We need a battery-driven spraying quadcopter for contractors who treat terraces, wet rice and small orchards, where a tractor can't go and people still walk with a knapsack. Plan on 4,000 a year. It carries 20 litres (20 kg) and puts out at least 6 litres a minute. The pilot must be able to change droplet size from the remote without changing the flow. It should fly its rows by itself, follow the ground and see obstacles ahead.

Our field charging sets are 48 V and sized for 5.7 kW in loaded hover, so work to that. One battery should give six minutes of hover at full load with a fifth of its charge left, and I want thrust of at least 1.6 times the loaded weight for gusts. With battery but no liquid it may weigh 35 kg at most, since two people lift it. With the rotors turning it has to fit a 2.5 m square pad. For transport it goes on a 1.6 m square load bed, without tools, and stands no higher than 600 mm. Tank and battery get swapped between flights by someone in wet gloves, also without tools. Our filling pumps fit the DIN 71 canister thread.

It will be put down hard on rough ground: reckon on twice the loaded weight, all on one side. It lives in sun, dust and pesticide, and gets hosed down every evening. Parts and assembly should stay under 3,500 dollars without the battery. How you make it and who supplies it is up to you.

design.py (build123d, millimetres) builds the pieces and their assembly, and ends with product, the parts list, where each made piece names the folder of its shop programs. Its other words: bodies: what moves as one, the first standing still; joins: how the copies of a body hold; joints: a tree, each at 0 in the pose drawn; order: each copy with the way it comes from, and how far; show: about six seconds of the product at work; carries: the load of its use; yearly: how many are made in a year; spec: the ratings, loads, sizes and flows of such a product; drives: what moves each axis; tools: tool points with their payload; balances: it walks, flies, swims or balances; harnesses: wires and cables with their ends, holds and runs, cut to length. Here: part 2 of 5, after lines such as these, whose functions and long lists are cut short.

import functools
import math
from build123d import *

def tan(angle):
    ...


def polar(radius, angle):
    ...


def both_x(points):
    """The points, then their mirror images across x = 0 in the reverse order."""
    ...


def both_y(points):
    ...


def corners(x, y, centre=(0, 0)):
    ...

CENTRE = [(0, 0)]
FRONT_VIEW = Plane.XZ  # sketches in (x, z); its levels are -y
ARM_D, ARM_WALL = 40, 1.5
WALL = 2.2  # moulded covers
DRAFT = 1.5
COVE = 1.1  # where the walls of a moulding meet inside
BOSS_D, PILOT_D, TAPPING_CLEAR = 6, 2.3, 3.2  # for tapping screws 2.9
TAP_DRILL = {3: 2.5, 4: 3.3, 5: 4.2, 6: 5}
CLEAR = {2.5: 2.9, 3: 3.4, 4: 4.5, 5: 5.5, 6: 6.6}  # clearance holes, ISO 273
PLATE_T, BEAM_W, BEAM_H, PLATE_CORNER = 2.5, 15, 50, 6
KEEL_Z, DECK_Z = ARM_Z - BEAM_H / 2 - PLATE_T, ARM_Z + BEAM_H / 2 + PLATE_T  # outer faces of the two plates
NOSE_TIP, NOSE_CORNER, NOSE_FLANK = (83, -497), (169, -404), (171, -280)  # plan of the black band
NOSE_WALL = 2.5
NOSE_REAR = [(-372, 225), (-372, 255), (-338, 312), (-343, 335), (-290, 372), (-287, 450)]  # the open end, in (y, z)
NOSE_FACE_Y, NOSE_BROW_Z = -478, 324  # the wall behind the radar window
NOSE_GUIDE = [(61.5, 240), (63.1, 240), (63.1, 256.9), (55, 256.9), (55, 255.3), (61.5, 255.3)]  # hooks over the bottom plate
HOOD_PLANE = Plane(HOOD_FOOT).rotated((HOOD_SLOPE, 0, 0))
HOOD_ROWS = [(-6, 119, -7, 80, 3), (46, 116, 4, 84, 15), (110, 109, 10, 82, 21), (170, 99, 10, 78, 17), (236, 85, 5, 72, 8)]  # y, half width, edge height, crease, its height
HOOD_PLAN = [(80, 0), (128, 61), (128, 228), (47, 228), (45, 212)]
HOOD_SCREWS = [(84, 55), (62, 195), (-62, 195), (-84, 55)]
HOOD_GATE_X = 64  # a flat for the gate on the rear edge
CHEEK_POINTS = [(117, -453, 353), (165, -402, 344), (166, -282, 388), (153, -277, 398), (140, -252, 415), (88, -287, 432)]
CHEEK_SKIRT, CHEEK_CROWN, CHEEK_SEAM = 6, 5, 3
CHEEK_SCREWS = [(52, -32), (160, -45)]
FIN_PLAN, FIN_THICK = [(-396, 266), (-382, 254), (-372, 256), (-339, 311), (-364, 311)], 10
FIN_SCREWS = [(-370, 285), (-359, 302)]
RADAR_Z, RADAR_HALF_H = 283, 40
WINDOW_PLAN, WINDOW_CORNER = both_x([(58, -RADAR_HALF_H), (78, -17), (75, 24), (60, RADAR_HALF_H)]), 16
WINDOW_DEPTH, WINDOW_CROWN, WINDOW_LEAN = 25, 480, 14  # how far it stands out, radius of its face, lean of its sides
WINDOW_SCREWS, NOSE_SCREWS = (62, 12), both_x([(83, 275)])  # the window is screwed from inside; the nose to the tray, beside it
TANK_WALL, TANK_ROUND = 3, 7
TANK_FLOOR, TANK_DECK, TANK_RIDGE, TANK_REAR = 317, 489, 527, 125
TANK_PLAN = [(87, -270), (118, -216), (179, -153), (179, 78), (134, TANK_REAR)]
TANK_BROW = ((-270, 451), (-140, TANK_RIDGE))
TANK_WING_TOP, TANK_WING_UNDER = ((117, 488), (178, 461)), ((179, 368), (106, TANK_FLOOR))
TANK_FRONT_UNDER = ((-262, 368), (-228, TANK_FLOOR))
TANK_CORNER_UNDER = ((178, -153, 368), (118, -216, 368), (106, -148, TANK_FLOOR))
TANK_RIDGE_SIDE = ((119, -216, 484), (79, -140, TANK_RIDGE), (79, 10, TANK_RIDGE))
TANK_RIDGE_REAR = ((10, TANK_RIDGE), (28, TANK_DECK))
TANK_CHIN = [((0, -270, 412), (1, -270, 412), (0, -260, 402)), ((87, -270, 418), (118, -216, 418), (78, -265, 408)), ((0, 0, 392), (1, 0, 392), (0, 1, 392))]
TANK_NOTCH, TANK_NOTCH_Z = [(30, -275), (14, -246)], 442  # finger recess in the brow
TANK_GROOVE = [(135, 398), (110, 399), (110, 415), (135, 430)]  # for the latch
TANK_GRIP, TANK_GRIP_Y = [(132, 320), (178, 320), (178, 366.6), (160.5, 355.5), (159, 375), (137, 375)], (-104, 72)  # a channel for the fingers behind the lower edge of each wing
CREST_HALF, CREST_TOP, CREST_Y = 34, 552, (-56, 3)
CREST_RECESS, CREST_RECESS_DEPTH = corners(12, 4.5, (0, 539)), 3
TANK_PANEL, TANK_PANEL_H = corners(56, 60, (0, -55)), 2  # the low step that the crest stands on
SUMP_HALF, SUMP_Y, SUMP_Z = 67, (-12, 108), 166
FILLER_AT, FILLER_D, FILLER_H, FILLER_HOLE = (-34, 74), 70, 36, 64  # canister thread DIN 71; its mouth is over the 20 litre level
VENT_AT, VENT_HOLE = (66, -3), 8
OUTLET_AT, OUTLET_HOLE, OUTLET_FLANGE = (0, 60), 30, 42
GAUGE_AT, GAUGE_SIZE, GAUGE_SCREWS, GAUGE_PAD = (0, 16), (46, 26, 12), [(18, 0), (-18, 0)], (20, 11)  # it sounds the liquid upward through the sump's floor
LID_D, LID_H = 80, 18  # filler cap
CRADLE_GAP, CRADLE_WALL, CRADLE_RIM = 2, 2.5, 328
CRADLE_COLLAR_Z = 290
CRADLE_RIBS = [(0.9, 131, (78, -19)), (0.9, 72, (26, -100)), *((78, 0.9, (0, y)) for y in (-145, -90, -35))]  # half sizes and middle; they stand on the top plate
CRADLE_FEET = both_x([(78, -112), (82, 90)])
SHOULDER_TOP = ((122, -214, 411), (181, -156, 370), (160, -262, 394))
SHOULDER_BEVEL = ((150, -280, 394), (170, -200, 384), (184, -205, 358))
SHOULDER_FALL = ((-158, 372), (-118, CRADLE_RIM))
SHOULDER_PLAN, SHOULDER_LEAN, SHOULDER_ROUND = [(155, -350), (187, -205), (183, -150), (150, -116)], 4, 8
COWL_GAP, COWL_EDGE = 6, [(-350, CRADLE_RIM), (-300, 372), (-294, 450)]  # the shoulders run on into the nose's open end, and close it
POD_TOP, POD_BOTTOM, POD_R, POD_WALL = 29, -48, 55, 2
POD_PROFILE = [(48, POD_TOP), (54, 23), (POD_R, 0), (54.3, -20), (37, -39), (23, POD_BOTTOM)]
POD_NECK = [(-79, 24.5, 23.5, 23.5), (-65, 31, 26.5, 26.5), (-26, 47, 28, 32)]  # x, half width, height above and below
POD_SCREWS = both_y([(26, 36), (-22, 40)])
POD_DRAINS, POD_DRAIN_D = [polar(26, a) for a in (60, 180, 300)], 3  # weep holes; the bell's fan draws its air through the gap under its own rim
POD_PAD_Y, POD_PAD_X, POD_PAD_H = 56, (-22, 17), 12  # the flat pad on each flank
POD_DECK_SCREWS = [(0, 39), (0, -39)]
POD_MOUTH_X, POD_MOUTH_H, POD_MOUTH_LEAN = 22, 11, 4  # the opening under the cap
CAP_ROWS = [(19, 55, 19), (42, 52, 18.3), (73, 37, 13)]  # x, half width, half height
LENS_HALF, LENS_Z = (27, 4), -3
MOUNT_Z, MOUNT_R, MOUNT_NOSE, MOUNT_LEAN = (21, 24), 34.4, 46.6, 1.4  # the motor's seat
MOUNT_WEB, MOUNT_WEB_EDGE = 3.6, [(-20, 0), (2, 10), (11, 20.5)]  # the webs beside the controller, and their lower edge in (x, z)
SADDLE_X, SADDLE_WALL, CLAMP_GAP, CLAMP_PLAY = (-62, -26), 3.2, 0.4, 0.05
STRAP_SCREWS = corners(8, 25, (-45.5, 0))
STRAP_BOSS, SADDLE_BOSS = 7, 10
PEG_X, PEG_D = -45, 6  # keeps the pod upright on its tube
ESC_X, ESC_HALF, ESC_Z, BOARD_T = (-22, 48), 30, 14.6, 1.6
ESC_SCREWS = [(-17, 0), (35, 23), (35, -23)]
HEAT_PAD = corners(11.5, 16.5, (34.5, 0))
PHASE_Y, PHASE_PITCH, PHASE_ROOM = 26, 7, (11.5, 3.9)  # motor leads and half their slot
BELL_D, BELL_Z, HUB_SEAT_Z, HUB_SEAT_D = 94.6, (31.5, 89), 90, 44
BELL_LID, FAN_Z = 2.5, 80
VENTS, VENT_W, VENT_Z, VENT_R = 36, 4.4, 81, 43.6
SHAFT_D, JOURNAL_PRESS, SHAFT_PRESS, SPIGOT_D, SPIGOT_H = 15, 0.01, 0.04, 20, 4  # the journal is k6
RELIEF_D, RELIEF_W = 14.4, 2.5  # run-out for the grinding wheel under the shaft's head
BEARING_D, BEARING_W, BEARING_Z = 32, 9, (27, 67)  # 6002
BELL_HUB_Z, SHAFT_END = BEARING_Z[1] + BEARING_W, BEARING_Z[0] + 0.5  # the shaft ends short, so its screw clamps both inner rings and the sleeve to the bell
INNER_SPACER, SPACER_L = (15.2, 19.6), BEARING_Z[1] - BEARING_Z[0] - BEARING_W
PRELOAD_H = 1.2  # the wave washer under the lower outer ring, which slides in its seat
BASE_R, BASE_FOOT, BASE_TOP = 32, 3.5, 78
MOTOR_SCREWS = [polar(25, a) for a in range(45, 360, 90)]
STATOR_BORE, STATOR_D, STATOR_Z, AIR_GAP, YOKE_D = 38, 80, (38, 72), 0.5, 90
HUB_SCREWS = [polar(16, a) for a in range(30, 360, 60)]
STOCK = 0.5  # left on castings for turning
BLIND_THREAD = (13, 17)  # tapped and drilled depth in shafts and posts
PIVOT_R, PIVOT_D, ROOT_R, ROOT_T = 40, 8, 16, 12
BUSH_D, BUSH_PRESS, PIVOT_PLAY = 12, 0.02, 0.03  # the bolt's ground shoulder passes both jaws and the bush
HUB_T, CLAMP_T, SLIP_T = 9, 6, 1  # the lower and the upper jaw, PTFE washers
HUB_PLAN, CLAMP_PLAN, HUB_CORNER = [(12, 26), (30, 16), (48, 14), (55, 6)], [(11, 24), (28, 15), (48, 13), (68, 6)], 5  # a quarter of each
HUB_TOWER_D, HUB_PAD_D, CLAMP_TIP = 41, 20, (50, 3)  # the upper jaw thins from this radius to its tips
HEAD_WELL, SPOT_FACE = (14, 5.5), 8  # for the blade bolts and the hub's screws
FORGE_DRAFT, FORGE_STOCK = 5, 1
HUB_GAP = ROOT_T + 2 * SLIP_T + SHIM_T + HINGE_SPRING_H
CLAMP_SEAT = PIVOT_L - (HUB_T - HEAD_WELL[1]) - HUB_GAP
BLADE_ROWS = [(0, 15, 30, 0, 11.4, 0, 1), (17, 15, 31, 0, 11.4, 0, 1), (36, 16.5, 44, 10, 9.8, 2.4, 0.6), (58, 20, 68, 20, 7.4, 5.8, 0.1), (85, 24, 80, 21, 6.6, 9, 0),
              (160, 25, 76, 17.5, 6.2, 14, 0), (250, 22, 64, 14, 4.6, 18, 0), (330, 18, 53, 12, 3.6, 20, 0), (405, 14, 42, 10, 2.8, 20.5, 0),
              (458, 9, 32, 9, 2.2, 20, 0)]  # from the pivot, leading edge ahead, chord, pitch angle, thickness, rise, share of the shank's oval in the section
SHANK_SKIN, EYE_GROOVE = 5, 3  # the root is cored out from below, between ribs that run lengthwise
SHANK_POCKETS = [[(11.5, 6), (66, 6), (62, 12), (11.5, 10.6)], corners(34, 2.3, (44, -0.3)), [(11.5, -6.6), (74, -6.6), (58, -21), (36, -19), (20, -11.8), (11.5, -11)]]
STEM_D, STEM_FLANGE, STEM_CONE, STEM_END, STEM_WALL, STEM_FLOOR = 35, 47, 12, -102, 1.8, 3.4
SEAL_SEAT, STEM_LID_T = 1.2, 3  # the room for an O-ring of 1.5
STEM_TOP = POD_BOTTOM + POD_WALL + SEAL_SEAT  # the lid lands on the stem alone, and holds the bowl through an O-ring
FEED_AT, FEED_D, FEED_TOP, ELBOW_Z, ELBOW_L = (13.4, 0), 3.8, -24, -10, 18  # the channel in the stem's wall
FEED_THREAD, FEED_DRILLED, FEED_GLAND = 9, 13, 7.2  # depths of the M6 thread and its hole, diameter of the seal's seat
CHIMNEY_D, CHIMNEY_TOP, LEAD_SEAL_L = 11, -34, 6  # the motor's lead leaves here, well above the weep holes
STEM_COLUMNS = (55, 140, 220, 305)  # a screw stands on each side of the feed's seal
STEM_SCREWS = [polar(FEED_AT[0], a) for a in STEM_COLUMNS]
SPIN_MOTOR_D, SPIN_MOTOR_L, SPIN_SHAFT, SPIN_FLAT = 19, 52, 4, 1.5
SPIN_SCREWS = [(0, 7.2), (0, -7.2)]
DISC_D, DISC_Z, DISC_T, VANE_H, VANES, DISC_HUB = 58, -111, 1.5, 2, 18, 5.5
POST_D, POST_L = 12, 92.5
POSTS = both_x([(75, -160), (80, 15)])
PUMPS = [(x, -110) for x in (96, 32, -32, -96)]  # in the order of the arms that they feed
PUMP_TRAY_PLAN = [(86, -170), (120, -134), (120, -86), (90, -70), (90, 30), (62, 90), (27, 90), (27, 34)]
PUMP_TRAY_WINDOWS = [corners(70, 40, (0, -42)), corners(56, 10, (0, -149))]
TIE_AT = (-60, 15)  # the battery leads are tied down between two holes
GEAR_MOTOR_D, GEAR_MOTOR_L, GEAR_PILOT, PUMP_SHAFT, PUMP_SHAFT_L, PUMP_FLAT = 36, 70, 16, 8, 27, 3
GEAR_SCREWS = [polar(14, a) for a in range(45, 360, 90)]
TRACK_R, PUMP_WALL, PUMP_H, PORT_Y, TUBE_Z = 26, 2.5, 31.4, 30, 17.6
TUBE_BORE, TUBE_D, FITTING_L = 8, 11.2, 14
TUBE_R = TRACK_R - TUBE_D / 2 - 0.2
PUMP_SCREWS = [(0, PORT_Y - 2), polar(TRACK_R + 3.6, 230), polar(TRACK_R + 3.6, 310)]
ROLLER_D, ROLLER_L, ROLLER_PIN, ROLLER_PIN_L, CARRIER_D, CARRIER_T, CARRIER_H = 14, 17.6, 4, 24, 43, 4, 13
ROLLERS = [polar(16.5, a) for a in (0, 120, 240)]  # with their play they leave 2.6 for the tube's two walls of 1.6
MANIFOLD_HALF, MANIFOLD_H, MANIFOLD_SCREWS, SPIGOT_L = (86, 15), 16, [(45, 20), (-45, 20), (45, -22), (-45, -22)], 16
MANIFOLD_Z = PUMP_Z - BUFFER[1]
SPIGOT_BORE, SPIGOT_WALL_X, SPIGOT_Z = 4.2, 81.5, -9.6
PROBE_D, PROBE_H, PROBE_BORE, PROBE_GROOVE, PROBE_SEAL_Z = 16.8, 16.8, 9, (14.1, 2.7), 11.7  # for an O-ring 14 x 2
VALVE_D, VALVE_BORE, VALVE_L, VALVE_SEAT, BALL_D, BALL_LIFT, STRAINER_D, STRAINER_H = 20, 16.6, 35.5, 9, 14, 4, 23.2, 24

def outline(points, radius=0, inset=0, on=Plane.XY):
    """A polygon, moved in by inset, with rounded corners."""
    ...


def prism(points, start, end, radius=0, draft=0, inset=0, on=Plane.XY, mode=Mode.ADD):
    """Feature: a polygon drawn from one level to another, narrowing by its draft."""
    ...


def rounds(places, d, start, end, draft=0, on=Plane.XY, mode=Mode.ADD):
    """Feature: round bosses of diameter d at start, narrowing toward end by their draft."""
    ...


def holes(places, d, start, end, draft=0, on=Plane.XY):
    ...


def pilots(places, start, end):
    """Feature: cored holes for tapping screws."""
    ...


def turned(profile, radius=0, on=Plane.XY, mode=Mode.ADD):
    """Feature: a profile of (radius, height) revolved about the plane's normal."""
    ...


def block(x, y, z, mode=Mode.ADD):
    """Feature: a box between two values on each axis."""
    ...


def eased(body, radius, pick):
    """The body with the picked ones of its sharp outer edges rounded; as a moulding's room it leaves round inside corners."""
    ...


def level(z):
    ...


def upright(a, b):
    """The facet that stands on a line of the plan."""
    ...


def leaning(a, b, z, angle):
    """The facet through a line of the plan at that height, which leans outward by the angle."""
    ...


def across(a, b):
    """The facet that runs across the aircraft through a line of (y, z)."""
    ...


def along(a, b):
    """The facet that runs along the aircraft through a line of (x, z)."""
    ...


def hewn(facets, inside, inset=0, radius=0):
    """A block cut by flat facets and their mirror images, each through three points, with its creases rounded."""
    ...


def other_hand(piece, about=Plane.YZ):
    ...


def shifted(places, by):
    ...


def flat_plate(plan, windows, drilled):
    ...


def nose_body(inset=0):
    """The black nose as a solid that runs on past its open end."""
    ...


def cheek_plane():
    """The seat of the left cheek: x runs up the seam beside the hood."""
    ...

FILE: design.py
def fin_plane():
    """The left flank of the nose, with sketches in (y, z)."""
    run = (Vector(NOSE_FLANK) - Vector(NOSE_CORNER)).normalized()
    return Plane(Vector(NOSE_CORNER) - run * NOSE_CORNER[1], run, run.cross(Vector(0, 0, 1)))


def cover_screws():
    """Where each screw of hood, cheeks and fins leaves the nose shell, and the way it points."""
    seats = [(HOOD_PLANE.from_local_coords(p), HOOD_PLANE.z_dir) for p in HOOD_SCREWS]
    for plane, places in ((cheek_plane(), CHEEK_SCREWS), (fin_plane(), FIN_SCREWS)):
        for side in (1, -1):
            seats += [tuple(Vector(side * v.X, v.Y, v.Z) for v in (plane.from_local_coords(p), plane.z_dir)) for p in places]
    return seats


def make_nose_shell(drilled=True):
    with BuildPart() as room:
        add(eased(nose_body(NOSE_WALL), COVE - 0.2, lambda edge: edge.center().Y < NOSE_CORNER[1]))
        for side in (1, -1):
            prism([(side * x, z) for x, z in NOSE_GUIDE], -NOSE_REAR[0][0] - 1, -NOSE_FACE_Y, draft=-0.5, on=FRONT_VIEW, mode=Mode.SUBTRACT)
    with BuildPart() as part:
        add(nose_body())
        add(room.part, mode=Mode.SUBTRACT)
        prism([*NOSE_REAR, (0, 450), (0, 225)], -250, 250, on=Plane.YZ, mode=Mode.SUBTRACT)
        prism(corners(54, 30, (0, RADAR_Z)), 1 - NOSE_FACE_Y, -NOSE_FACE_Y - 4, 4, on=FRONT_VIEW, mode=Mode.SUBTRACT)
        for d, places in ((TAPPING_CLEAR, corners(*WINDOW_SCREWS, (0, RADAR_Z))), (CLEAR[3], NOSE_SCREWS)):
            holes(places, d, 1 - NOSE_FACE_Y, -NOSE_FACE_Y - 4, on=FRONT_VIEW)
        if drilled:
            for at, way in cover_screws():
                holes(CENTRE, TAPPING_CLEAR, 1, -NOSE_WALL - 1, on=Plane(at, z_dir=way))
    return part.part


def hood_body(inset=0):
    sections = []
    for y, half, edge, crease, top in HOOD_ROWS:
        with BuildSketch(FRONT_VIEW.offset(-y)) as section:
            add(outline(both_x([(half + (edge + 20) * tan(3), -20 - 2 * inset), (half, edge), (crease, top), (0, top + 2)]), inset=inset))
            fillet(section.vertices().sort_by(Axis.Y)[-1], 1500)
            fillet([v for v in section.vertices() if abs(abs(v.X) - crease) < 2], 18 - inset)
        sections.append(section.sketch.face())
    with BuildPart() as part:
        loft(sections)
        prism(both_x(HOOD_PLAN), -inset, 40, 3.5 - inset, 3, inset, mode=Mode.INTERSECT)
    return eased(part.part, COVE - 0.3, lambda edge: edge.bounding_box().max.Z > 0) if inset == WALL else part.part


def screwed_cover(body, screws, depth):
    """A shell that is open at z = 0, with bosses for tapping screws from below."""
    with BuildPart() as room:
        add(body(WALL))
        holes(screws, BOSS_D, 0, 40, -1)
    with BuildPart() as part:
        add(body())
        add(room.part, mode=Mode.SUBTRACT)
        pilots(screws, 0, depth)
    return part.part


def make_hood():
    with BuildPart() as part:
        add(screwed_cover(hood_body, HOOD_SCREWS, 11))
        prism(corners(9, 1, (HOOD_GATE_X, HOOD_PLAN[2][1] - 1)), 0, WALL)
    return part.part


def cheek_plan():
    return [tuple(cheek_plane().to_local_coords(Vector(p)))[:2] for p in CHEEK_POINTS]


def cheek_body(inset=0):
    plan = cheek_plan()
    seam = plan[-1][0]
    radius = seam**2 / (8 * CHEEK_CROWN)
    with BuildPart() as part:
        prism(plan, -inset, 20, 4 - inset, 3, inset)
        rounds([(seam / 2 + 8, CHEEK_SKIRT + CHEEK_CROWN - radius)], 2 * (radius - inset), -50, 150, on=FRONT_VIEW, mode=Mode.INTERSECT)
        if not inset:
            fillet(part.faces().sort_by(SortBy.AREA)[-2:].sort_by(Axis.Z)[-1].edges(), 1.5)
    return part.part


@functools.cache
def make_left_cheek():
    with BuildPart() as part:
        add(screwed_cover(cheek_body, CHEEK_SCREWS, 7.6))
        split(bisect_by=FRONT_VIEW.offset(CHEEK_SEAM), keep=Keep.TOP)  # open toward the hood's flank
    return part.part


def make_right_cheek():
    return other_hand(make_left_cheek())


def fin_body(inset=0):
    with BuildPart() as part:
        prism(FIN_PLAN, -inset, FIN_THICK - inset, 6 - inset, 10, inset * 0.8)
        fillet(part.edges().group_by(Axis.Z)[-1], 3 - inset)
    return part.part


def make_left_fin():
    return screwed_cover(fin_body, FIN_SCREWS, 8)


def make_right_fin():
    return other_hand(make_left_fin())


def window_body(inset=0):
    """The radar window stands on z = 0 and looks up: a crowned face on an outline with clipped, rounded corners."""
    with BuildPart() as part:
        prism(WINDOW_PLAN, 0, WINDOW_DEPTH + 1, WINDOW_CORNER - inset, WINDOW_LEAN, inset)
        with Locations(Location((0, 0, WINDOW_DEPTH - WINDOW_CROWN), (90, 0, 0))):
            Sphere(WINDOW_CROWN - inset, mode=Mode.INTERSECT)
        fillet(part.faces().filter_by(GeomType.SPHERE).edges(), 5 - inset)
    return part.part


def make_radar_window():
    with BuildPart() as part:
        add(screwed_cover(window_body, corners(*WINDOW_SCREWS), 14))
        prism(corners(6, 1, (0, 1 - RADAR_HALF_H)), 0, WALL)  # a flat for the gate under the lower edge
    return part.part


def tank_belly(draft=0):
    """The facets of the tank below its shoulders, which the cradle follows with a draft on its sides."""
    front = TANK_FRONT_UNDER[0][0]
    facets = [level(TANK_FLOOR), along(*TANK_WING_UNDER), across(*TANK_FRONT_UNDER), TANK_CORNER_UNDER]
    return facets + [leaning(a, b, TANK_FLOOR, draft) for a, b in [((0, front), (1, front)), *zip(TANK_PLAN[1:], [*TANK_PLAN[2:], (0, TANK_REAR)])]]


def tank_body(inset=0):
    radius = TANK_ROUND - inset
    (y0, z0), (y1, z1) = TANK_BROW
    wings = [*tank_belly(), level(TANK_DECK), along(*TANK_WING_TOP), across((y0, z0 - 8), (y1, z1 - 2))]
    ridge = [level(TANK_RIDGE), across(*TANK_BROW), upright((0, y0), TANK_PLAN[0]), upright(*TANK_PLAN[:2]), TANK_RIDGE_SIDE, across(*TANK_RIDGE_REAR),
             *TANK_CHIN, upright((130, 0), (130, 1))]
    front, rear = CREST_Y
    crest = [level(CREST_TOP), level(TANK_DECK), along((CREST_HALF + 3, TANK_RIDGE), (CREST_HALF, CREST_TOP)), upright((0, front), (1, front)), across((rear - 4, TANK_RIDGE), (rear - 8, CREST_TOP))]
    front, rear = SUMP_Y
    sump = [level(SUMP_Z), level(TANK_FLOOR + 30), along((SUMP_HALF, TANK_FLOOR), (SUMP_HALF - 1, SUMP_Z)), along((SUMP_HALF, SUMP_Z + 20), (30, SUMP_Z)),
            across((front, TANK_FLOOR), (front + 1, SUMP_Z)), across((rear, TANK_FLOOR), (rear - 1, SUMP_Z))]
    with BuildPart() as notch:
        prism(both_x([(TANK_NOTCH[0][0], -300), *TANK_NOTCH]), TANK_NOTCH_Z - inset, 480, 5 + inset, inset=-inset)
        fillet(notch.edges().group_by(Axis.Z)[0], 3 + inset)
    with BuildPart() as recess:
        prism(CREST_RECESS, 1 - CREST_Y[0], -CREST_Y[0] - CREST_RECESS_DEPTH - inset, 2.5 + inset, inset=-inset, on=FRONT_VIEW)
        fillet(recess.edges().group_by(Axis.Y)[-1], 1 + inset)
    with BuildPart() as grips:
        (start, end), (wall, roof) = TANK_GRIP_Y, TANK_GRIP[4]
        with BuildSketch(FRONT_VIEW.offset(inset - start)) as channel:
            add(outline(TANK_GRIP, inset=-inset))
            fillet(channel.vertices().sort_by_distance(TANK_GRIP[3])[0], radius + 0.5)
            fillet(channel.vertices().group_by(Axis.Y)[-1], 6 + inset)
        extrude(amount=2 * TANK_REAR, dir=(0, 1, 0))
        fillet(grips.edges().group_by(Axis.Y)[0], 2 + inset)
        prism([(end, 320), (200, 320), (200, roof), (end, roof)], wall - 10, 200, 3 + inset, inset=-inset, on=Plane.YZ)  # the lip ends bluntly, ahead of the rear corner
        mirror(about=Plane.YZ)
    with BuildPart() as part:
        add(hewn(wings, (0, 0, 400), inset, radius))
        add(hewn(ridge, (0, -100, 470), inset, radius))
        add(hewn(crest, (0, -40, 520), inset, radius - 1))
        add(hewn(sump, (0, 50, 250), inset, radius + 5))
        prism(TANK_PANEL, TANK_RIDGE - inset, TANK_RIDGE + TANK_PANEL_H - inset, 9, 60, inset / 4)
        for z in (TANK_FLOOR + inset, TANK_RIDGE + TANK_PANEL_H - inset):  # blends round the sump and the crest
            face = part.faces().filter_by(Axis.Z).filter_by_position(Axis.Z, z - 0.1, z + 0.1)[0]
            fillet(face.inner_wires()[0].edges(), 1 + inset)
        prism(TANK_GROOVE, -200, 200, 4 + inset, inset=-inset, on=Plane.YZ, mode=Mode.SUBTRACT)
        add(notch.part, mode=Mode.SUBTRACT)
        add(grips.part, mode=Mode.SUBTRACT)
        add(recess.part, mode=Mode.SUBTRACT)
    return part.part


def make_tank():
    with BuildPart() as part:
        add(tank_body())
        add(tank_body(TANK_WALL), mode=Mode.SUBTRACT)
        holes([FILLER_AT], FILLER_HOLE, TANK_DECK, TANK_DECK - 5)
        holes([VENT_AT], VENT_HOLE, TANK_RIDGE, TANK_RIDGE - 5)
        holes([OUTLET_AT], OUTLET_HOLE, SUMP_Z, SUMP_Z + 5)
    return part.part


def make_filler_neck():
    bore, spigot = FILLER_D / 2 - 6, FILLER_HOLE / 2 - 0.2
    with BuildPart() as part:
        turned([(bore, -TANK_WALL), (spigot, -TANK_WALL), (spigot, 0), (LID_D / 2, 0), (LID_D / 2, 3), (bore + 3, 3), (bore + 3, FILLER_H - LID_H), (FILLER_D / 2, FILLER_H - LID_H), (FILLER_D / 2, FILLER_H), (bore, FILLER_H)])
    return part.part


def make_filler_cap():
    """Stands on its rim."""
    with BuildPart() as part:
        rounds(CENTRE, FILLER_D + 6, 0, LID_H, 1)
        rounds([polar(LID_D / 2 - 2.2, a) for a in range(0, 360, 20)], 4.4, 0, LID_H - 3, 2)
        fillet(part.edges().group_by(Axis.Z)[-1], 2)
        holes(CENTRE, FILLER_D, 0, LID_H - 2.5)
    return part.part


@functools.cache
def cradle_body(inset=0):
    """The outside of the basin, with its collar and its pocket for the tank's chin; open to the top and the bottom."""
    grow = CRADLE_GAP + CRADLE_WALL - inset
    front, rear = SUMP_Y
    chin = [level(480), *TANK_CHIN, leaning((0, TANK_PLAN[0][1]), TANK_PLAN[0], TANK_CHIN[0][0][2], 0.8), leaning(*TANK_PLAN[:2], TANK_CHIN[0][0][2], 0.8), upright((0, -205), (1, -205))]
    with BuildPart() as part:
        add(hewn([level(TANK_FLOOR + CRADLE_GAP), *tank_belly(0.8)[1:], level(490)], (0, 0, 400), -grow, TANK_ROUND - 2 + grow))
        add(hewn(chin, (0, -240, 440), -grow, TANK_ROUND - 2 + grow))
        prism(both_x([(SUMP_HALF, front), (SUMP_HALF, rear)]), TANK_FLOOR + 1, CRADLE_COLLAR_Z - inset, TANK_ROUND + 4 + grow, 1, -grow)
    return part.part


@functools.cache
def cradle_cowl(inset=0):
    """Both shoulders and the deck between them as one solid, which runs on below the rim."""
    under_nose = [tuple(tuple(plane.from_local_coords(p)) for p in level(-COWL_GAP)) for plane in (HOOD_PLANE, cheek_plane())]
    sides = [leaning(a, b, CRADLE_RIM, -SHOULDER_LEAN) for a, b in zip(SHOULDER_PLAN, SHOULDER_PLAN[1:])]
    facets = [*under_nose, *sides, SHOULDER_TOP, SHOULDER_BEVEL, across(*SHOULDER_FALL), level(CRADLE_RIM - 12), upright((0, -370), (1, -370))]
    with BuildPart() as part:
        add(hewn(facets, (0, -240, 350), inset, SHOULDER_ROUND - inset))
        prism([*COWL_EDGE, (-400, 450), (-400, 300), (COWL_EDGE[0][0], 300)], -250, 250, on=Plane.YZ, mode=Mode.SUBTRACT)
    return part.part


def cradle_roof(inset=0):
    """All that lies under the cradle's upper faces."""
    with BuildPart() as part:
        add(cradle_cowl(inset))
        block((-400, 400), (-500, 400), (200, CRADLE_RIM))
    return part.part


def make_tank_cradle():
    with BuildPart() as basin:
        add(cradle_body())
        add(cradle_roof(CRADLE_WALL / 2), mode=Mode.INTERSECT)
    with BuildPart() as part:
        add(cradle_cowl())
        add(cradle_cowl(CRADLE_WALL), mode=Mode.SUBTRACT)
        split(bisect_by=Plane.XY.offset(CRADLE_RIM), keep=Keep.TOP)
        add(basin.part)
        add(cradle_body(CRADLE_WALL), mode=Mode.SUBTRACT)
        for half_x, half_y, (x, y) in CRADLE_RIBS:
            for at in both_x([(x, y)]):
                prism(corners(half_x, half_y, at), TANK_FLOOR - 1, DECK_Z, draft=1)
        rounds(CRADLE_FEET, 14, TANK_FLOOR - 1, DECK_Z, DRAFT)
        holes(CRADLE_FEET, 9.5, TANK_FLOOR, DECK_Z + CRADLE_WALL, DRAFT)
        holes(CRADLE_FEET, CLEAR[4], DECK_Z, TANK_FLOOR)
    return part.part


def neck_section(x, half, top, under, inset):
    side = [(half * 0.42, -under), (half - 0.6, -under * 0.45), (half, 0), (half - 0.6, top * 0.52), (half * 0.48, top)]
    with BuildSketch(Plane.YZ.offset(x)) as section:
        add(outline(both_x(side), inset=inset))
        fillet([v for v in section.vertices() if abs(v.Y) > 5], 9 - inset)
    return section.sketch.face()


@functools.cache
def pod_body(inset=0):
    """The red pod: a turned bowl with a faceted neck toward the arm."""
    with BuildPart() as part:
        with BuildSketch(Plane.XZ) as section:
            add(outline(both_x(POD_PROFILE), inset=inset))
            fillet([v for v in section.vertices() if -44 < v.Y < -5], 14 - inset)
            fillet([v for v in section.vertices() if v.Y > 5], 3 - inset)
            split(bisect_by=Plane.YZ)
        revolve(axis=Axis.Z)
        loft([neck_section(x + inset * (k == 0), *row, inset) for k, (x, *row) in enumerate(POD_NECK)], ruled=True)
        for side in (1, -1):
            prism(both_y([(x, POD_PAD_Y) for x in POD_PAD_X]), 0, side * (POD_PAD_H - inset), 3.2 - inset, 2, inset)
    return part.part


def pod_shell(side, boss_d):
    """The upper (1) or lower (-1) half; the cap's ears lie between the outer bosses."""
    with BuildPart() as room:
        add(pod_body(POD_WALL))
        for x, y in POD_SCREWS:
            holes([(x, y)], boss_d, side * (POD_WALL / 2 if x > 0 else -1), side * 50, -0.6)
    with BuildPart() as part:
        add(pod_body())
        add(room.part, mode=Mode.SUBTRACT)
        block((-100, 100), (-100, 100), (0.05 * side, -60 * side), Mode.SUBTRACT)
        prism([(POD_NECK[0][0], -side), (POD_NECK[0][0] + 0.5, 30 * side), (-90, 30 * side), (-90, -side)], -50, 50, on=FRONT_VIEW, mode=Mode.SUBTRACT)
        holes(CENTRE, ARM_D + 0.4, -90, -70, on=Plane.YZ)
        prism(both_y([(POD_MOUTH_X, 60), (POD_MOUTH_X, 45), (34, 38.5), (40, 20)]) + [(70, -60), (70, 60)], 0, side * POD_MOUTH_H, draft=POD_MOUTH_LEAN, mode=Mode.SUBTRACT)
    return part.part


def make_pod_top():
    with BuildPart() as part:
        add(pod_shell(1, BOSS_D))
        pilots(POD_SCREWS, 0, 16)
        holes(CENTRE, 2 * BASE_R + 5, POD_TOP, POD_TOP - 5)
        holes(POD_DECK_SCREWS, CLEAR[3], POD_TOP, POD_TOP - 3)
    return part.part


def make_pod_bowl():
    with BuildPart() as part:
        add(pod_shell(-1, 9.4))
        holes(POD_SCREWS, 6.2, -3, -50, -1)
        holes(POD_SCREWS, TAPPING_CLEAR, 0, -3)
        holes(CENTRE, STEM_D + 0.3, POD_BOTTOM, STEM_TOP + 1)
        holes(POD_DRAINS, POD_DRAIN_D, POD_BOTTOM, POD_BOTTOM + 12)
    return part.part


def cap_body(inset=0):
    rows = [(x - inset * (k != 1), half, high) for k, (x, half, high) in enumerate(CAP_ROWS)]
    with BuildPart() as part:
        loft([outline(both_x([(half - 7, -high), (half, 6 - high), (half, high - 6), (half - 7, high)]), 5 - inset, inset, Plane.YZ.offset(x)).face() for x, half, high in rows], ruled=True)
        fillet(part.faces().sort_by(Axis.X)[-1].edges(), 2 - inset / 2)
    return part.part


def make_pod_cap(drilled=True):
    tip, (screw_x, screw_y) = CAP_ROWS[-1][0], POD_SCREWS[0]
    with BuildPart() as room:
        add(cap_body(POD_WALL))
        rounds(CENTRE, 2 * POD_R + 0.4, -30, 30)
    with BuildPart() as ears:
        for side in (1, -1):
            prism([(screw_x - 4, side * (screw_y - 4)), (tip, side * (screw_y - 5)), (tip, side * 60), (screw_x - 3.5, side * 60)], -POD_WALL, POD_WALL)
        prism(both_y([(screw_x - 5, POD_WALL / 2 - 0.08), (tip, POD_WALL / 2 + 0.45)]), -70, 70, on=FRONT_VIEW, mode=Mode.INTERSECT)
        add(cap_body(POD_WALL / 2), mode=Mode.INTERSECT)
        if drilled:
            holes(POD_SCREWS, TAPPING_CLEAR, -2, 2)
    with BuildPart() as part:
        add(cap_body())
        add(room.part, mode=Mode.SUBTRACT)
        add(ears.part)
        prism(corners(*LENS_HALF, (0, LENS_Z)), tip - POD_WALL - 1, tip, 3, on=Plane.YZ, mode=Mode.SUBTRACT)
    return part.part


def make_lamp_lens():
    """Its flange lies behind the cap's front wall, on z = 0."""
    with BuildPart() as part:
        prism(corners(*LENS_HALF), -1.4, 0, 4, inset=-2)
        prism(corners(*LENS_HALF), 0, POD_WALL, 2.9, 2, 0.1)
        prism(corners(*LENS_HALF), -1.4, POD_WALL - 1.4, 1.5, 2, 1.5, mode=Mode.SUBTRACT)
    return part.part


def trough(start, end):
    """Feature: half a sleeve over the arm, with drafted ends."""
    radius = ARM_D / 2 + SADDLE_WALL
    turned([(0, start), (radius, start + 0.6), (radius, end - 0.6), (0, end)], on=Plane.YZ)


def open_trough():
    holes(CENTRE, ARM_D + CLAMP_PLAY, -150, 150, on=Plane.YZ)
    split(bisect_by=Plane.XY.offset(CLAMP_GAP), keep=Keep.TOP)


def arm_peg(x):
    rounds([(x, 0)], PEG_D - 0.05, ARM_D / 2 + 0.5, ARM_D / 2 - ARM_WALL, 3)

def make_motor_mount(cast=False):
    (under, top), (start, end) = MOUNT_Z, SADDLE_X
    toe = MOUNT_WEB_EDGE[-1][0]
    plan = both_y([(end - 3, MOUNT_R), (-9, MOUNT_R), (-5, 44.5), (5, 44.5), (toe + 1, MOUNT_R), (19, 29), (40, 28), (MOUNT_NOSE, 18)])
    with BuildPart() as webs:
        for side in (1, -1):
            prism(corners((toe - end + 3) / 2, MOUNT_WEB / 2, ((toe + end - 3) / 2, side * (MOUNT_R - 0.3 - MOUNT_WEB / 2))), under + 1, 0, 1.2, 2)
        prism([*MOUNT_WEB_EDGE, (toe, 0)], -50, 50, on=FRONT_VIEW, mode=Mode.SUBTRACT)
    with BuildPart() as gussets:
        for side in (1, -1):
            prism(corners((end - start) / 2 - 2, 2.2, ((start + end) / 2, side * 17)), 0, top, 1.2, 1.5)
        prism([(start, 14), (end - 8, top), (start, top)], -50, 50, on=FRONT_VIEW, mode=Mode.SUBTRACT)
    with BuildPart() as part:
        trough(start, end - 2)
        loft([outline(corners(MOUNT_WEB / 2, MOUNT_R + 1 - lean, (end - 2.6 + lean, 0)), on=Plane.XY.offset(z)).face() for z, lean in ((0, 0), (top, MOUNT_LEAN))], ruled=True)
        prism(both_y([(end - 3, MOUNT_R + 0.5), (STRAP_SCREWS[1][0], 27)]), 0, 4, draft=3)
        add([webs.part, gussets.part])
        rounds(STRAP_SCREWS, 9.4, 0, SADDLE_BOSS, 2)
        open_trough()
        prism(plan, under, top, 3)
        rounds(ESC_SCREWS, 7.4, under + 1, ESC_Z, 3)
        prism(HEAT_PAD, under + 1, ESC_Z + 1, 2, 3)
        prism(HEAT_PAD, top, ESC_Z + 4, 1.5, 4, 2.6, mode=Mode.SUBTRACT)
        rounds(POD_DECK_SCREWS, 7.6, top - 1, POD_TOP - POD_WALL, 3)
        rounds(CENTRE, BEARING_D - 0.2, top, BEARING_Z[0] - PRELOAD_H, 3)  # centres the motor and seats its wave washer
        holes(CENTRE, 26, BEARING_Z[0], under, 4)
        prism(corners(*PHASE_ROOM, (0, PHASE_Y)), under, top, 3, -3, mode=Mode.SUBTRACT)
        holes(MOTOR_SCREWS, CLEAR[5], under, top)
        if not cast:
            holes(STRAP_SCREWS, 4, 0, SADDLE_BOSS)
            holes(ESC_SCREWS + POD_DECK_SCREWS, 3, ESC_Z, POD_TOP)
    return part.part


def make_mount_strap():
    """Drawn upside down, its open side toward -z."""
    with BuildPart() as part:
        trough(*SADDLE_X)
        rounds(STRAP_SCREWS, 9.4, 0, STRAP_BOSS, 2)
        open_trough()
        holes(STRAP_SCREWS, 7.6, STRAP_BOSS, 20, -3)
        holes(STRAP_SCREWS, CLEAR[4], 0, STRAP_BOSS, -2)
        arm_peg(PEG_X)
    return part.part


def base_seats():
    """The base's turned lines in (radius, z), each from its open end: the stator's seat, and the bore that is loose for the lower bearing and tight for the upper."""
    foot, lip, tube = MOUNT_Z[1], BEARING_Z[1] + BEARING_W, STATOR_BORE / 2 - 0.05
    loose, tight = BEARING_D / 2 + 0.01, BEARING_D / 2 - 0.01
    return ([(tube - 0.8, BASE_TOP), (tube, BASE_TOP - 0.8), (tube, STATOR_Z[0])],
            [(loose + 0.5, foot), (loose, foot + 0.5), (loose, BEARING_Z[1] - 2), (tight, BEARING_Z[1] - 1), (tight, lip), (14, lip), (14, BASE_TOP)])


def make_motor_base(cast=False):
    foot, stock, (outer, inner) = MOUNT_Z[1], STOCK * cast, base_seats()
    (tube, seat), (bore, lip) = outer[-1], inner[-3]
    if cast:
        inside = [(tube + 1.2, seat + stock), (tube + stock, BASE_TOP + stock), (13.5, BASE_TOP + stock), (13.6, lip - stock), (bore - 1.6, lip - stock), (bore - 0.4, foot - stock)]
    else:
        inside = outer[::-1] + inner[::-1]
    with BuildPart() as part:
        turned([(BASE_R, foot - stock), (BASE_R - 0.15, foot + BASE_FOOT), (21.9, foot + BASE_FOOT), (21.5, seat + stock), *inside])
        rounds(MOTOR_SCREWS, 10.4, foot + 1, foot + 9, 2)
        prism(corners(PHASE_ROOM[0], 10, (0, PHASE_Y - PHASE_ROOM[1] + 10.2)), foot - 1, foot + BASE_FOOT + 0.1, 3, -2, mode=Mode.SUBTRACT)
        if not cast:
            holes(MOTOR_SCREWS, 5, foot, foot + 9)
    return part.part


def vent_fingers():
    """The fan passages under the bell's lid."""
    with BuildPart() as finger:
        prism(both_y([(36, VENT_W / 2), (VENT_R + 0.3, VENT_W / 2 + 0.3)]), FAN_Z, BELL_Z[1] - BELL_LID, draft=3)
    with BuildPart() as part:
        with PolarLocations(0, VENTS):
            add(finger.part)
    return part.part


def yoke_seat():
    """The bell's bore for the magnet ring in (radius, z), from the rim."""
    yoke, rim = YOKE_D / 2 + 0.05, BELL_Z[0]
    return [(yoke + 0.5, rim), (yoke, rim + 0.5), (yoke, STATOR_Z[1] + 1)]


def make_motor_bell(cast=False):
    (rim, top), radius, stock = BELL_Z, BELL_D / 2, STOCK * cast
    lid, bore, (yoke, ledge) = top - BELL_LID, SHAFT_D / 2, yoke_seat()[-1]
    if cast:
        hub = [(bore - 0.3, HUB_SEAT_Z + stock), (bore - 0.9, BELL_HUB_Z - stock), (10, BELL_HUB_Z - stock)]
        skirt = [(yoke - 0.3, rim)]
    else:
        hub = [(bore + 0.6, HUB_SEAT_Z), (bore, HUB_SEAT_Z - 0.6), (bore, BELL_HUB_Z), (10, BELL_HUB_Z)]
        skirt = yoke_seat()[::-1]
    with BuildPart() as notch:
        prism(both_y([(VENT_R, VENT_W / 2), (radius + 2, VENT_W / 2)]), VENT_Z, top + 1, draft=-2)
    with BuildPart() as part:
        turned([(radius, rim), (radius - 0.7, VENT_Z - 1), (radius - 1.5, lid + 0.3), (VENT_R - 0.5, lid + 0.9), (VENT_R - 1.4, top), (HUB_SEAT_D / 2 + 0.1, top), (HUB_SEAT_D / 2, HUB_SEAT_Z + stock), *hub,
                (10.6, lid), (39, lid), (39.4, FAN_Z), (VENT_R + 0.4, FAN_Z), (VENT_R + 0.6, ledge), *skirt])
        rounds(HUB_SCREWS, 7.4, FAN_Z, top - 1, -2)
        add(vent_fingers(), mode=Mode.SUBTRACT)
        with PolarLocations(0, VENTS):
            add(notch.part, mode=Mode.SUBTRACT)
        if cast:
            holes(HUB_SCREWS, 2.5, FAN_Z, HUB_SEAT_Z + stock, -1.5)
        else:
            holes(HUB_SCREWS, 4, FAN_Z, HUB_SEAT_Z)
    return part.part


def shaft_profile():
    """From the lower end to the head, in (radius, z)."""
    journal, seat, head, top = (SHAFT_D + JOURNAL_PRESS) / 2, (SHAFT_D + SHAFT_PRESS) / 2, SPIGOT_D / 2 - 0.03, HUB_SEAT_Z + SPIGOT_H
    return [(journal - 0.6, SHAFT_END), (journal, SHAFT_END + 0.6), (journal, BELL_HUB_Z + 0.4), (seat, BELL_HUB_Z + 1), (seat, HUB_SEAT_Z), (head, HUB_SEAT_Z), (head, top - 0.5), (head - 0.5, top)]


def blind_hole(d, at, depth, way=1, place=(0, 0)):
    """Feature: a hole along z that ends in the drill's point."""
    turned([(r, at + way * z) for r, z in [(0, 0), (d / 2, 0), (d / 2, depth), (0, depth + d / 2 / tan(59))]], on=Plane(place), mode=Mode.SUBTRACT)


def tapped(size, at, depth, drilled, way=1, place=(0, 0)):
    blind_hole(TAP_DRILL[size], at, drilled, way, place)
    holes([place], size, at, at + way * depth)


def make_motor_shaft():
    profile = shaft_profile()
    with BuildPart() as part:
        turned([(0, profile[0][1]), *profile, (0, profile[-1][1])])
        turned(corners(1, RELIEF_W / 2, (RELIEF_D / 2 + 1, HUB_SEAT_Z - RELIEF_W / 2)), mode=Mode.SUBTRACT)
        tapped(6, profile[0][1], *BLIND_THREAD)
    return part.part


def ring(bore, outside, height):
    with BuildPart() as part:
        rounds(CENTRE, outside, 0, height)
        holes(CENTRE, bore, 0, height)
    return part.part


def make_shaft_sleeve():
    return ring(*INNER_SPACER, SPACER_L)


def make_stator():
    low, high = STATOR_Z
    with BuildPart() as tooth:
        block((23, STATOR_D / 2 - 1), (-2.2, 2.2), STATOR_Z)
        block((STATOR_D / 2 - 1.8, STATOR_D / 2 - 0.2), (-4, 4), STATOR_Z)
        prism(corners(3.2, (high - low) / 2 + 3.5, (0, (low + high) / 2)), 26, STATOR_D / 2 - 2.5, 2.5, on=Plane.YZ)
    with BuildPart() as part:
        rounds(CENTRE, 48, low, high)
        with PolarLocations(0, 24):
            add(tooth.part)
        holes(CENTRE, STATOR_BORE, low, high)
    return part.part


def make_magnet_ring():
    low, high = STATOR_Z[0] - 1, STATOR_Z[1] + 1
    with BuildPart() as part:
        with BuildSketch(Plane.XY.offset(low)):
            Circle(YOKE_D / 2)
            Circle(YOKE_D / 2 - 2, mode=Mode.SUBTRACT)
            with PolarLocations(STATOR_D / 2 + AIR_GAP + 1.5, 28):
                Rectangle(3, 7.5)
        extrude(amount=high - low)
    return part.part


def pivots():
    return both_x([(PIVOT_R, 0)])


def forged_jaw(quarter, top):
    """Feature: a jaw as forged, on the flat back that is faced off to z = 0."""
    prism(both_y([*((-x, y) for x, y in reversed(quarter)), *quarter]), -FORGE_STOCK, top, HUB_CORNER, FORGE_DRAFT)


def make_propeller_hub(forged=False):
    """The lower jaw, and the tower that carries the upper one; it lies on the bell at z = 0."""
    tower, (well, deep) = HUB_T + HUB_GAP, HEAD_WELL
    with BuildPart() as part:
        forged_jaw(HUB_PLAN, HUB_T - 0.5)
        fillet(part.edges().group_by(Axis.Z)[-1], 1.5)
        rounds(CENTRE, HUB_TOWER_D, tower + FORGE_STOCK, HUB_T - 1, -3)
        fillet(part.faces().filter_by(Axis.Z).sort_by(Axis.Z)[1].inner_wires()[0].edges(), 2)
        rounds(pivots(), HUB_PAD_D, HUB_T - 1, HUB_T + FORGE_STOCK * forged, 15)
        turned([(0, tower + 2), (SPIGOT_D / 2 - 0.8, tower + 2), (SPIGOT_D / 2 - 2.6, tower - 9), (SPIGOT_D / 2 - 5, tower - 11), (0, tower - 11)], mode=Mode.SUBTRACT)
        if not forged:
            block((-100, 100), (-100, 100), (0, tower), Mode.INTERSECT)
            holes(CENTRE, SPIGOT_D, 0, tower)
            holes(HUB_SCREWS, CLEAR[4], 0, tower)
            holes(pivots(), PIVOT_D, 0, HUB_T)
            holes(pivots(), well, 0, deep)
    return part.part


def make_hub_clamp(forged=False):
    """The upper jaw."""
    (start, thin), tip = CLAMP_TIP, CLAMP_PLAN[-1][0]
    with BuildPart() as part:
        forged_jaw(CLAMP_PLAN, CLAMP_T + 1)
        prism(both_x([(tip + 9, -20), (tip + 9, thin - 1.5), (start, CLAMP_T)]), -40, 40, 5, on=FRONT_VIEW, mode=Mode.INTERSECT)
        fillet([edge for edge in part.edges() if edge.bounding_box().min.Z > 1 and not (abs(edge.center().Y) < 1 and abs(edge.center().X) < tip - 5)], 1.5)
        holes(CENTRE, 19, CLAMP_T, CLAMP_T / 2, 30)
        fillet(part.edges().sort_by_distance((0, 0, CLAMP_T / 2))[0], 2.5)
        if not forged:
            split(bisect_by=Plane.XY, keep=Keep.TOP)
            for places, d, spot in ((pivots(), PIVOT_D, HEAD_WELL[0]), (HUB_SCREWS, CLEAR[4], SPOT_FACE)):
                holes(places, d, 0, CLAMP_T)
                holes(places, spot, CLAMP_SEAT, CLAMP_T)
    return part.part


def blade_rows(count=49):
    """BLADE_ROWS at even steps, on curves that don't overshoot them."""
    rates = [[(v - u) / (b[0] - a[0]) for u, v in zip(a, b)] for a, b in zip(BLADE_ROWS, BLADE_ROWS[1:])]
    slopes = [rates[0], *([2 * p * q / (p + q) if p * q > 0 else 0 for p, q in zip(a, b)] for a, b in zip(rates, rates[1:])), rates[-1]]
    first, last = BLADE_ROWS[0][0], BLADE_ROWS[-1][0]
    for step in range(count):
        x = first + (last - first) * step / (count - 1)
        k = max(i for i, row in enumerate(BLADE_ROWS[:-1]) if row[0] <= x)
        span = BLADE_ROWS[k + 1][0] - BLADE_ROWS[k][0]
        t = (x - BLADE_ROWS[k][0]) / span
        yield [(1 + 2 * t) * (1 - t) ** 2 * a + t * (1 - t) ** 2 * span * p + t * t * (3 - 2 * t) * b + t * t * (t - 1) * span * q
               for a, b, p, q in zip(BLADE_ROWS[k], BLADE_ROWS[k + 1], slopes[k], slopes[k + 1])]


def aerofoil(side, x, lead, chord, angle, thick, rise, oval):
    """The upper (1), middle (0) or lower (-1) line of a blade's section, from the leading edge back."""
    points, wing = [], 1 - oval
    for k in range(8):
        t = wing * (k / 7) ** 2 + oval * (0.5 - polar(0.5, 180 * k / 7)[0])
        half = 0.45 + (thick / 2 - 0.45) * (wing * 2.6 * math.sqrt(t) * (1 - t) + oval * (4 * t * (1 - t)) ** 0.4)
        points.append(Vector(0, lead - t * chord, wing * 0.16 * chord * t * (1 - t)).rotate(Axis.X, angle) + Vector(x, 0, rise + side * half))
    return Edge.make_spline(points, parameters=list(range(8)))


@functools.cache
def make_ccw_blade():
    sections = []
    for row in blade_rows():
        upper, lower = aerofoil(1, *row), aerofoil(-1, *row)
        sections.append(Wire([upper, Edge.make_line(upper @ 1, lower @ 1), lower, Edge.make_line(lower @ 0, upper @ 0)]))
    wing, ring = Solid.make_loft(sections), (ROOT_R + BUSH_D / 2) / 2
    with BuildPart() as pockets:
        for plan in SHANK_POCKETS:
            prism(plan, -ROOT_T / 2 - 1, ROOT_T + 4, 2, 0.8)
        add(Pos(0, 0, -SHANK_SKIN) * wing, mode=Mode.INTERSECT)
    with BuildPart() as part:
        add(wing)
        turned(both_y([(0, ROOT_T / 2), (ROOT_R - 2.2, ROOT_T / 2), (ROOT_R - 0.1, ROOT_T / 2 - 2), (ROOT_R, 0)]), on=Plane.XY.rotated((0, 0, 180)))
        turned([(ring + r, z) for r, z in both_x([(EYE_GROOVE / 2, -ROOT_T / 2), (EYE_GROOVE / 2 - 0.2, ROOT_T / 2 - SHANK_SKIN - 0.8)])], on=Plane.XY.rotated((0, 0, 180)), mode=Mode.SUBTRACT)
        add(pockets.part, mode=Mode.SUBTRACT)
        holes(CENTRE, BUSH_D - BUSH_PRESS, -ROOT_T, ROOT_T)
    return part.part


def make_cw_blade():
    return other_hand(make_ccw_blade(), Plane.XZ)


def make_atomizer_stem():
    radius, floor, cored = STEM_D / 2, STEM_END + STEM_FLOOR, POD_BOTTOM - STEM_CONE / 2
    with BuildPart() as room:
        rounds(CENTRE, STEM_D - 2 * STEM_WALL, STEM_TOP, floor, 0.52)
        for turn in (0, *STEM_COLUMNS):  # these columns centre the motor
            prism(corners(6, 3.3, (FEED_AT[0] + 2.7, 0)), STEM_TOP, floor, 3, -0.52, on=Plane.XY.rotated((0, 0, turn)), mode=Mode.SUBTRACT)
    with BuildPart() as part:
        turned([(0, STEM_TOP), (radius, STEM_TOP), (radius, POD_BOTTOM), (radius + 0.2, cored), (radius + 1.2, cored), (STEM_FLANGE / 2 - STEM_WALL, POD_BOTTOM),
                (STEM_FLANGE / 2, POD_BOTTOM), (STEM_FLANGE / 2 - 0.05, POD_BOTTOM - 1.5), (radius, POD_BOTTOM - STEM_CONE),
                (radius - 0.45, STEM_END + 0.8), (radius - 1.2, STEM_END), (4, STEM_END), (3.8, STEM_END - 3), (0, STEM_END - 3)])
        add(room.part, mode=Mode.SUBTRACT)
        for end in (STEM_TOP, STEM_END):
            holes([FEED_AT], FEED_D, end, (STEM_TOP + STEM_END) / 2, 0.5)
        pilots(STEM_SCREWS, STEM_TOP, STEM_TOP - 16)
        holes(STEM_SCREWS, FEED_D + 0.4, STEM_END, STEM_TOP - 19, 0.6)
        holes(CENTRE, 2 * SPIN_SHAFT, floor, floor - 2)  # seat of the lip seal 4 x 8 x 2
        holes(CENTRE, SPIN_SHAFT + 1, floor, STEM_END - 3)
        holes(SPIN_SCREWS, CLEAR[2.5], floor, STEM_END)
    return part.part


def make_atomizer_lid(cast=False):
    with BuildPart() as part:
        rounds(CENTRE, STEM_D + 7, STEM_TOP, STEM_TOP + STEM_LID_T, DRAFT)
        rounds([FEED_AT], 12, FEED_TOP, STEM_TOP + 1, -0.6)
        rounds(CENTRE, CHIMNEY_D + 4.6, CHIMNEY_TOP, STEM_TOP + 1, -1)
        holes([FEED_AT], FEED_D, STEM_TOP, FEED_TOP, -0.6)
        if not cast:
            tapped(6, FEED_TOP, FEED_THREAD, FEED_DRILLED, -1, FEED_AT)
        holes([FEED_AT], FEED_GLAND, STEM_TOP, STEM_TOP + SEAL_SEAT)  # for an O-ring 4 x 1.5
        holes(STEM_SCREWS, TAPPING_CLEAR, STEM_TOP, STEM_TOP + STEM_LID_T)
        holes(CENTRE, CHIMNEY_D, CHIMNEY_TOP, STEM_TOP, 0.6)
    return part.part


def flatted(d, flat, start, end, mode=Mode.ADD, draft=0):
    """Feature: a round with one flat, at that distance from the axis."""
    with BuildSketch(Plane.XY.offset(start)) as section:
        Circle(d / 2)
        with Locations((flat + d / 2, 0)):
            Rectangle(d, d, mode=Mode.SUBTRACT)
    extrude(section.sketch, amount=end - start, taper=draft, mode=mode)


def make_spray_disc():
    with BuildPart() as part:
        rounds(CENTRE, DISC_D, 0, DISC_T, DRAFT)
        rounds(CENTRE, 8.4, 0, DISC_HUB, 3)
        with BuildSketch(Plane.XY.offset(DISC_T)):
            with PolarLocations(DISC_D / 2 - 5.5, VANES):
                Rectangle(10, 1.2)
        extrude(amount=VANE_H)
        flatted(SPIN_SHAFT + 0.1, SPIN_FLAT + 0.05, 0, DISC_HUB, Mode.SUBTRACT)
    return part.part


def make_disc_cover():
    well = STEM_D / 2 + 0.6
    with BuildPart() as part:
        turned([(well + 0.3, 0), (DISC_D / 2, 0), (DISC_D / 2 - 0.2, DISC_T - 0.2), (well + 2.2, DISC_T + 0.4), (well + 1.4, 6), (well, 6)])
        fillet(part.edges().filter_by(GeomType.CIRCLE).group_by(Axis.Z)[-2], COVE)
    return part.part


def make_atomizer_motor():
    with BuildPart() as part:
        rounds(CENTRE, SPIN_MOTOR_D, 0, SPIN_MOTOR_L)
        chamfer(part.edges().filter_by(GeomType.CIRCLE), 0.4)
        holes(CENTRE, SPIN_SHAFT + 0.04, 0, 30)
        holes(SPIN_SCREWS, 2.5, 0, 6)
    return part.part


def make_atomizer_shaft():
    with BuildPart() as part:
        rounds(CENTRE, SPIN_SHAFT, DISC_Z + DISC_HUB, STEM_END + STEM_FLOOR + 30)
        flatted(SPIN_SHAFT, SPIN_FLAT, DISC_Z, DISC_Z + DISC_HUB)
        rounds(CENTRE, 3, DISC_Z - 5, DISC_Z)
    return part.part


def make_hose_elbow():
    """Its thread points down from z = 0, its mouth to -x."""
    rise = ELBOW_Z - FEED_TOP
    with BuildPart() as part:
        rounds(CENTRE, 6, -7, 0)
        prism([polar(6.9, a) for a in range(0, 360, 60)], 0, 5)
        rounds(CENTRE, 10, 5, rise)
        rounds([(0, rise)], 13, -ELBOW_L, 6, on=Plane.YZ)
        holes(CENTRE, 4, -7, rise)
        holes([(0, rise)], 5, -ELBOW_L, 3, on=Plane.YZ)
    return part.part


def pump_tray_layout():
    screws = [p for pump in PUMPS for p in shifted(GEAR_SCREWS, pump)] + shifted(GAUGE_SCREWS, GAUGE_AT)
    return both_x(PUMP_TRAY_PLAN), PUMP_TRAY_WINDOWS, [(CLEAR[5], POSTS + shifted(both_x([(9, 0)]), TIE_AT)), (GEAR_PILOT + 0.2, PUMPS), (CLEAR[3], screws), (GAUGE_PAD[0] + 4, [GAUGE_AT]), (CLEAR[4], shifted(MANIFOLD_SCREWS, OUTLET_AT))]


def make_pump_tray():
    return flat_plate(*pump_tray_layout())


def make_post():
    with BuildPart() as part:
        rounds(CENTRE, POST_D, 0, POST_L)
        tapped(5, 0, *BLIND_THREAD)
        tapped(5, POST_L, *BLIND_THREAD, -1)
    return part.part


def pump_plan(radius, front, z):
    """The pump head's U: round behind, square toward its ports."""
    with BuildSketch(Plane.XY.offset(z)) as sketch:
        with BuildLine():
            ThreePointArc((radius, 0), (0, -radius), (-radius, 0))
            Polyline((-radius, 0), (-radius, front), (radius, front), (radius, 0))
        make_face()
    return sketch.sketch.face()


def make_pump_head():
    """Stands on the tray's face, open toward +z."""
    outer, front, lean = TRACK_R + PUMP_WALL + 0.3, PORT_Y + PUMP_WALL, 0.3
    with BuildPart() as part:
        loft([pump_plan(outer + lean, front + lean, 0), pump_plan(outer, front, PUMP_H)])
        loft([pump_plan(TRACK_R - lean / 2, PORT_Y - lean, PUMP_WALL), pump_plan(TRACK_R + lean / 2, PORT_Y, PUMP_H)], mode=Mode.SUBTRACT)
        fillet(part.edges().filter_by_position(Axis.Z, PUMP_WALL - 0.1, PUMP_WALL + 0.1), COVE)
        rounds(PUMP_SCREWS, BOSS_D, PUMP_H, 0, -0.6)
        for x in (TUBE_R, -TUBE_R):  # the tube's grooved fittings slide into these
            holes([(x, TUBE_Z)], 9.2, -PORT_Y + 2, -front - 2, on=FRONT_VIEW)
            prism([(x - 4.6, TUBE_Z), (x + 4.6, TUBE_Z), (x + 4.9, PUMP_H), (x - 4.9, PUMP_H)], -PORT_Y + 2, -front - 2, on=FRONT_VIEW, mode=Mode.SUBTRACT)
        pilots(PUMP_SCREWS, PUMP_H, PUMP_H - 9)
        holes(GEAR_SCREWS, CLEAR[3], 0, PUMP_WALL)
        holes(CENTRE, GEAR_PILOT + 0.2, 0, PUMP_WALL)
    return part.part


def make_pump_cover():
    """Lies on z = 0; its two fingers hold the tube's fittings down."""
    with BuildPart() as part:
        extrude(pump_plan(TRACK_R + PUMP_WALL + 0.3, PORT_Y + PUMP_WALL, 0), amount=WALL, dir=(0, 0, 1))
        rounds(PUMP_SCREWS, BOSS_D + 1.4, 0, WALL)
        rounds(CENTRE, 13, 0, -0.4, 20)  # the carrier runs on this pad
        for x in (TUBE_R, -TUBE_R):
            prism(corners(4.2, 1, (x, PORT_Y + 1.2)), 0, TUBE_Z + 4.6 - PUMP_H, draft=1.5)
        holes(PUMP_SCREWS, TAPPING_CLEAR, 0, WALL)
    return part.part


def make_roller_carrier():
    """One of two like cheeks, which meet at their hubs and shut the rollers' pins in blind holes."""
    with BuildPart() as part:
        rounds(CENTRE, CARRIER_D, 0, CARRIER_T, DRAFT)
        rounds(CENTRE, 13.6, 0, CARRIER_H, DRAFT)
        flatted(PUMP_SHAFT + 0.34, PUMP_FLAT + 0.17, CARRIER_H, 0, Mode.SUBTRACT, 0.6)
        holes(ROLLERS, ROLLER_PIN - 0.04, CARRIER_H - ROLLER_PIN_L / 2, CARRIER_T)
    return part.part


def make_pump_roller():
    """About its middle: slightly crowned, and cored from both ends."""
    bore, radius, end = ROLLER_PIN / 2 + 0.1, ROLLER_D / 2, ROLLER_L / 2
    with BuildPart() as part:
        turned(both_y([(bore, 0), (bore + 0.1, end), (3.5, end), (3.7, 1.2), (5.2, 1.2), (5.4, end), (radius - 0.1, end), (radius, 0)]))
    return part.part


def make_pump_tube():
    with BuildPart() as part:
        with BuildLine():
            Line((TUBE_R, PORT_Y - 1.5), (TUBE_R, 0))
            ThreePointArc((TUBE_R, 0), (0, -TUBE_R), (-TUBE_R, 0))
            Line((-TUBE_R, 0), (-TUBE_R, PORT_Y - 1.5))
        with BuildSketch(FRONT_VIEW.offset(1.5 - PORT_Y)):
            with Locations((TUBE_R, 0)):
                Circle(TUBE_D / 2)
                Circle(TUBE_BORE / 2, mode=Mode.SUBTRACT)
        sweep()
    return part.part


def make_tube_fitting():
    """Along z, with its groove from 0 up."""
    with BuildPart() as part:
        turned([(2.8, -9), (3.7, -9), (4.6, -5.5), (4.2, -5.5), (4.2, -1.5), (5.4, -1.5), (5.4, -0.3), (4.5, -0.3), (4.5, PUMP_WALL + 0.3), (6.5, PUMP_WALL + 0.3), (6.5, FITTING_L), (2.8, FITTING_L)])
    return part.part


def make_pump_motor():
    """Its face on z = 0, the shaft toward +z."""
    with BuildPart() as part:
        rounds(CENTRE, GEAR_MOTOR_D, -GEAR_MOTOR_L, 0)
        chamfer(part.edges().filter_by(GeomType.CIRCLE), 0.8)
        turned(corners(0.6, 0.6, (GEAR_MOTOR_D / 2, -30)), mode=Mode.SUBTRACT)
        rounds(CENTRE, GEAR_PILOT, 0, PLATE_T + 2)
        holes(CENTRE, PUMP_SHAFT + 0.04, -15, 5)
        holes(GEAR_SCREWS, 3, -7, 0)
    return part.part


def make_pump_shaft():
    shoulder = PLATE_T + TUBE_Z - CARRIER_H
    with BuildPart() as part:
        rounds(CENTRE, PUMP_SHAFT, -15, shoulder)
        flatted(PUMP_SHAFT, PUMP_FLAT, shoulder, PUMP_SHAFT_L)
    return part.part


def inlet_xs():
    """Each pump draws through its inner port."""
    return [x - math.copysign(TUBE_R, x) for x, _ in PUMPS]


def make_manifold():
    """Hangs below z = 0, the top of its lid; its post lifts the tank's ball."""
    ports, wall_y = [(x, SPIGOT_Z) for x in inlet_xs()], MANIFOLD_HALF[1]
    tip = wall_y + SPIGOT_L
    with BuildPart() as part:
        prism(corners(*MANIFOLD_HALF), -PUMP_WALL, -MANIFOLD_H, 4, 1)
        prism([(1 - wall_y, -PUMP_WALL), (-wall_y, -PUMP_WALL), (-wall_y - 0.2, SPIGOT_Z), (-wall_y, -MANIFOLD_H), (1 - wall_y, -MANIFOLD_H)], -SPIGOT_WALL_X, SPIGOT_WALL_X, on=Plane.YZ)
        for x, z in ports:  # barbed for a hose of bore 6
            turned([(0, wall_y - 1), (3.3, wall_y - 1), (3.3, tip - 5), (3.8, tip - 5), (3, tip), (0, tip)], on=FRONT_VIEW.shift_origin((x, 0, z)))
        prism(corners(*MANIFOLD_HALF), -PUMP_WALL, 2 - MANIFOLD_H, 2, 1, 2, mode=Mode.SUBTRACT)
        holes(ports, SPIGOT_BORE, tip, wall_y - 4, 0.6, FRONT_VIEW)
        rounds(CENTRE, 3, ball_z() - BALL_D / 2 - MANIFOLD_Z, 1 - MANIFOLD_H, -1.2)
    return part.part


def make_manifold_lid():
    """Its probe enters the tank's valve."""
    radius, (groove, width) = PROBE_D / 2, PROBE_GROOVE
    with BuildPart() as part:
        prism(corners(*MANIFOLD_HALF), -PUMP_WALL, 0, 4)
        for x, y in MANIFOLD_SCREWS:
            prism(corners(7.5, 10, (x, y - math.copysign(2.5, y))), -PUMP_WALL, 0, 7)
        prism(corners(*MANIFOLD_HALF), -PUMP_WALL, -PUMP_WALL - 1.5, 1.9, 2, 2.1)  # the tongue that locates it for welding
        prism(corners(*MANIFOLD_HALF), -PUMP_WALL, -PUMP_WALL - 1.5, 1, -2, 3.5, mode=Mode.SUBTRACT)
        turned([(0, 0), (radius + 0.15, 0), (radius - 0.03, PROBE_H - 2.4), (radius - 1.8, PROBE_H), (0, PROBE_H)])
        turned(corners(2, width / 2, (groove / 2 + 2, PROBE_SEAL_Z)), mode=Mode.SUBTRACT)
        holes(CENTRE, PROBE_BORE, PROBE_H, -PUMP_WALL, -4)
        holes(MANIFOLD_SCREWS, CLEAR[4], 0, -PUMP_WALL)
    return part.part
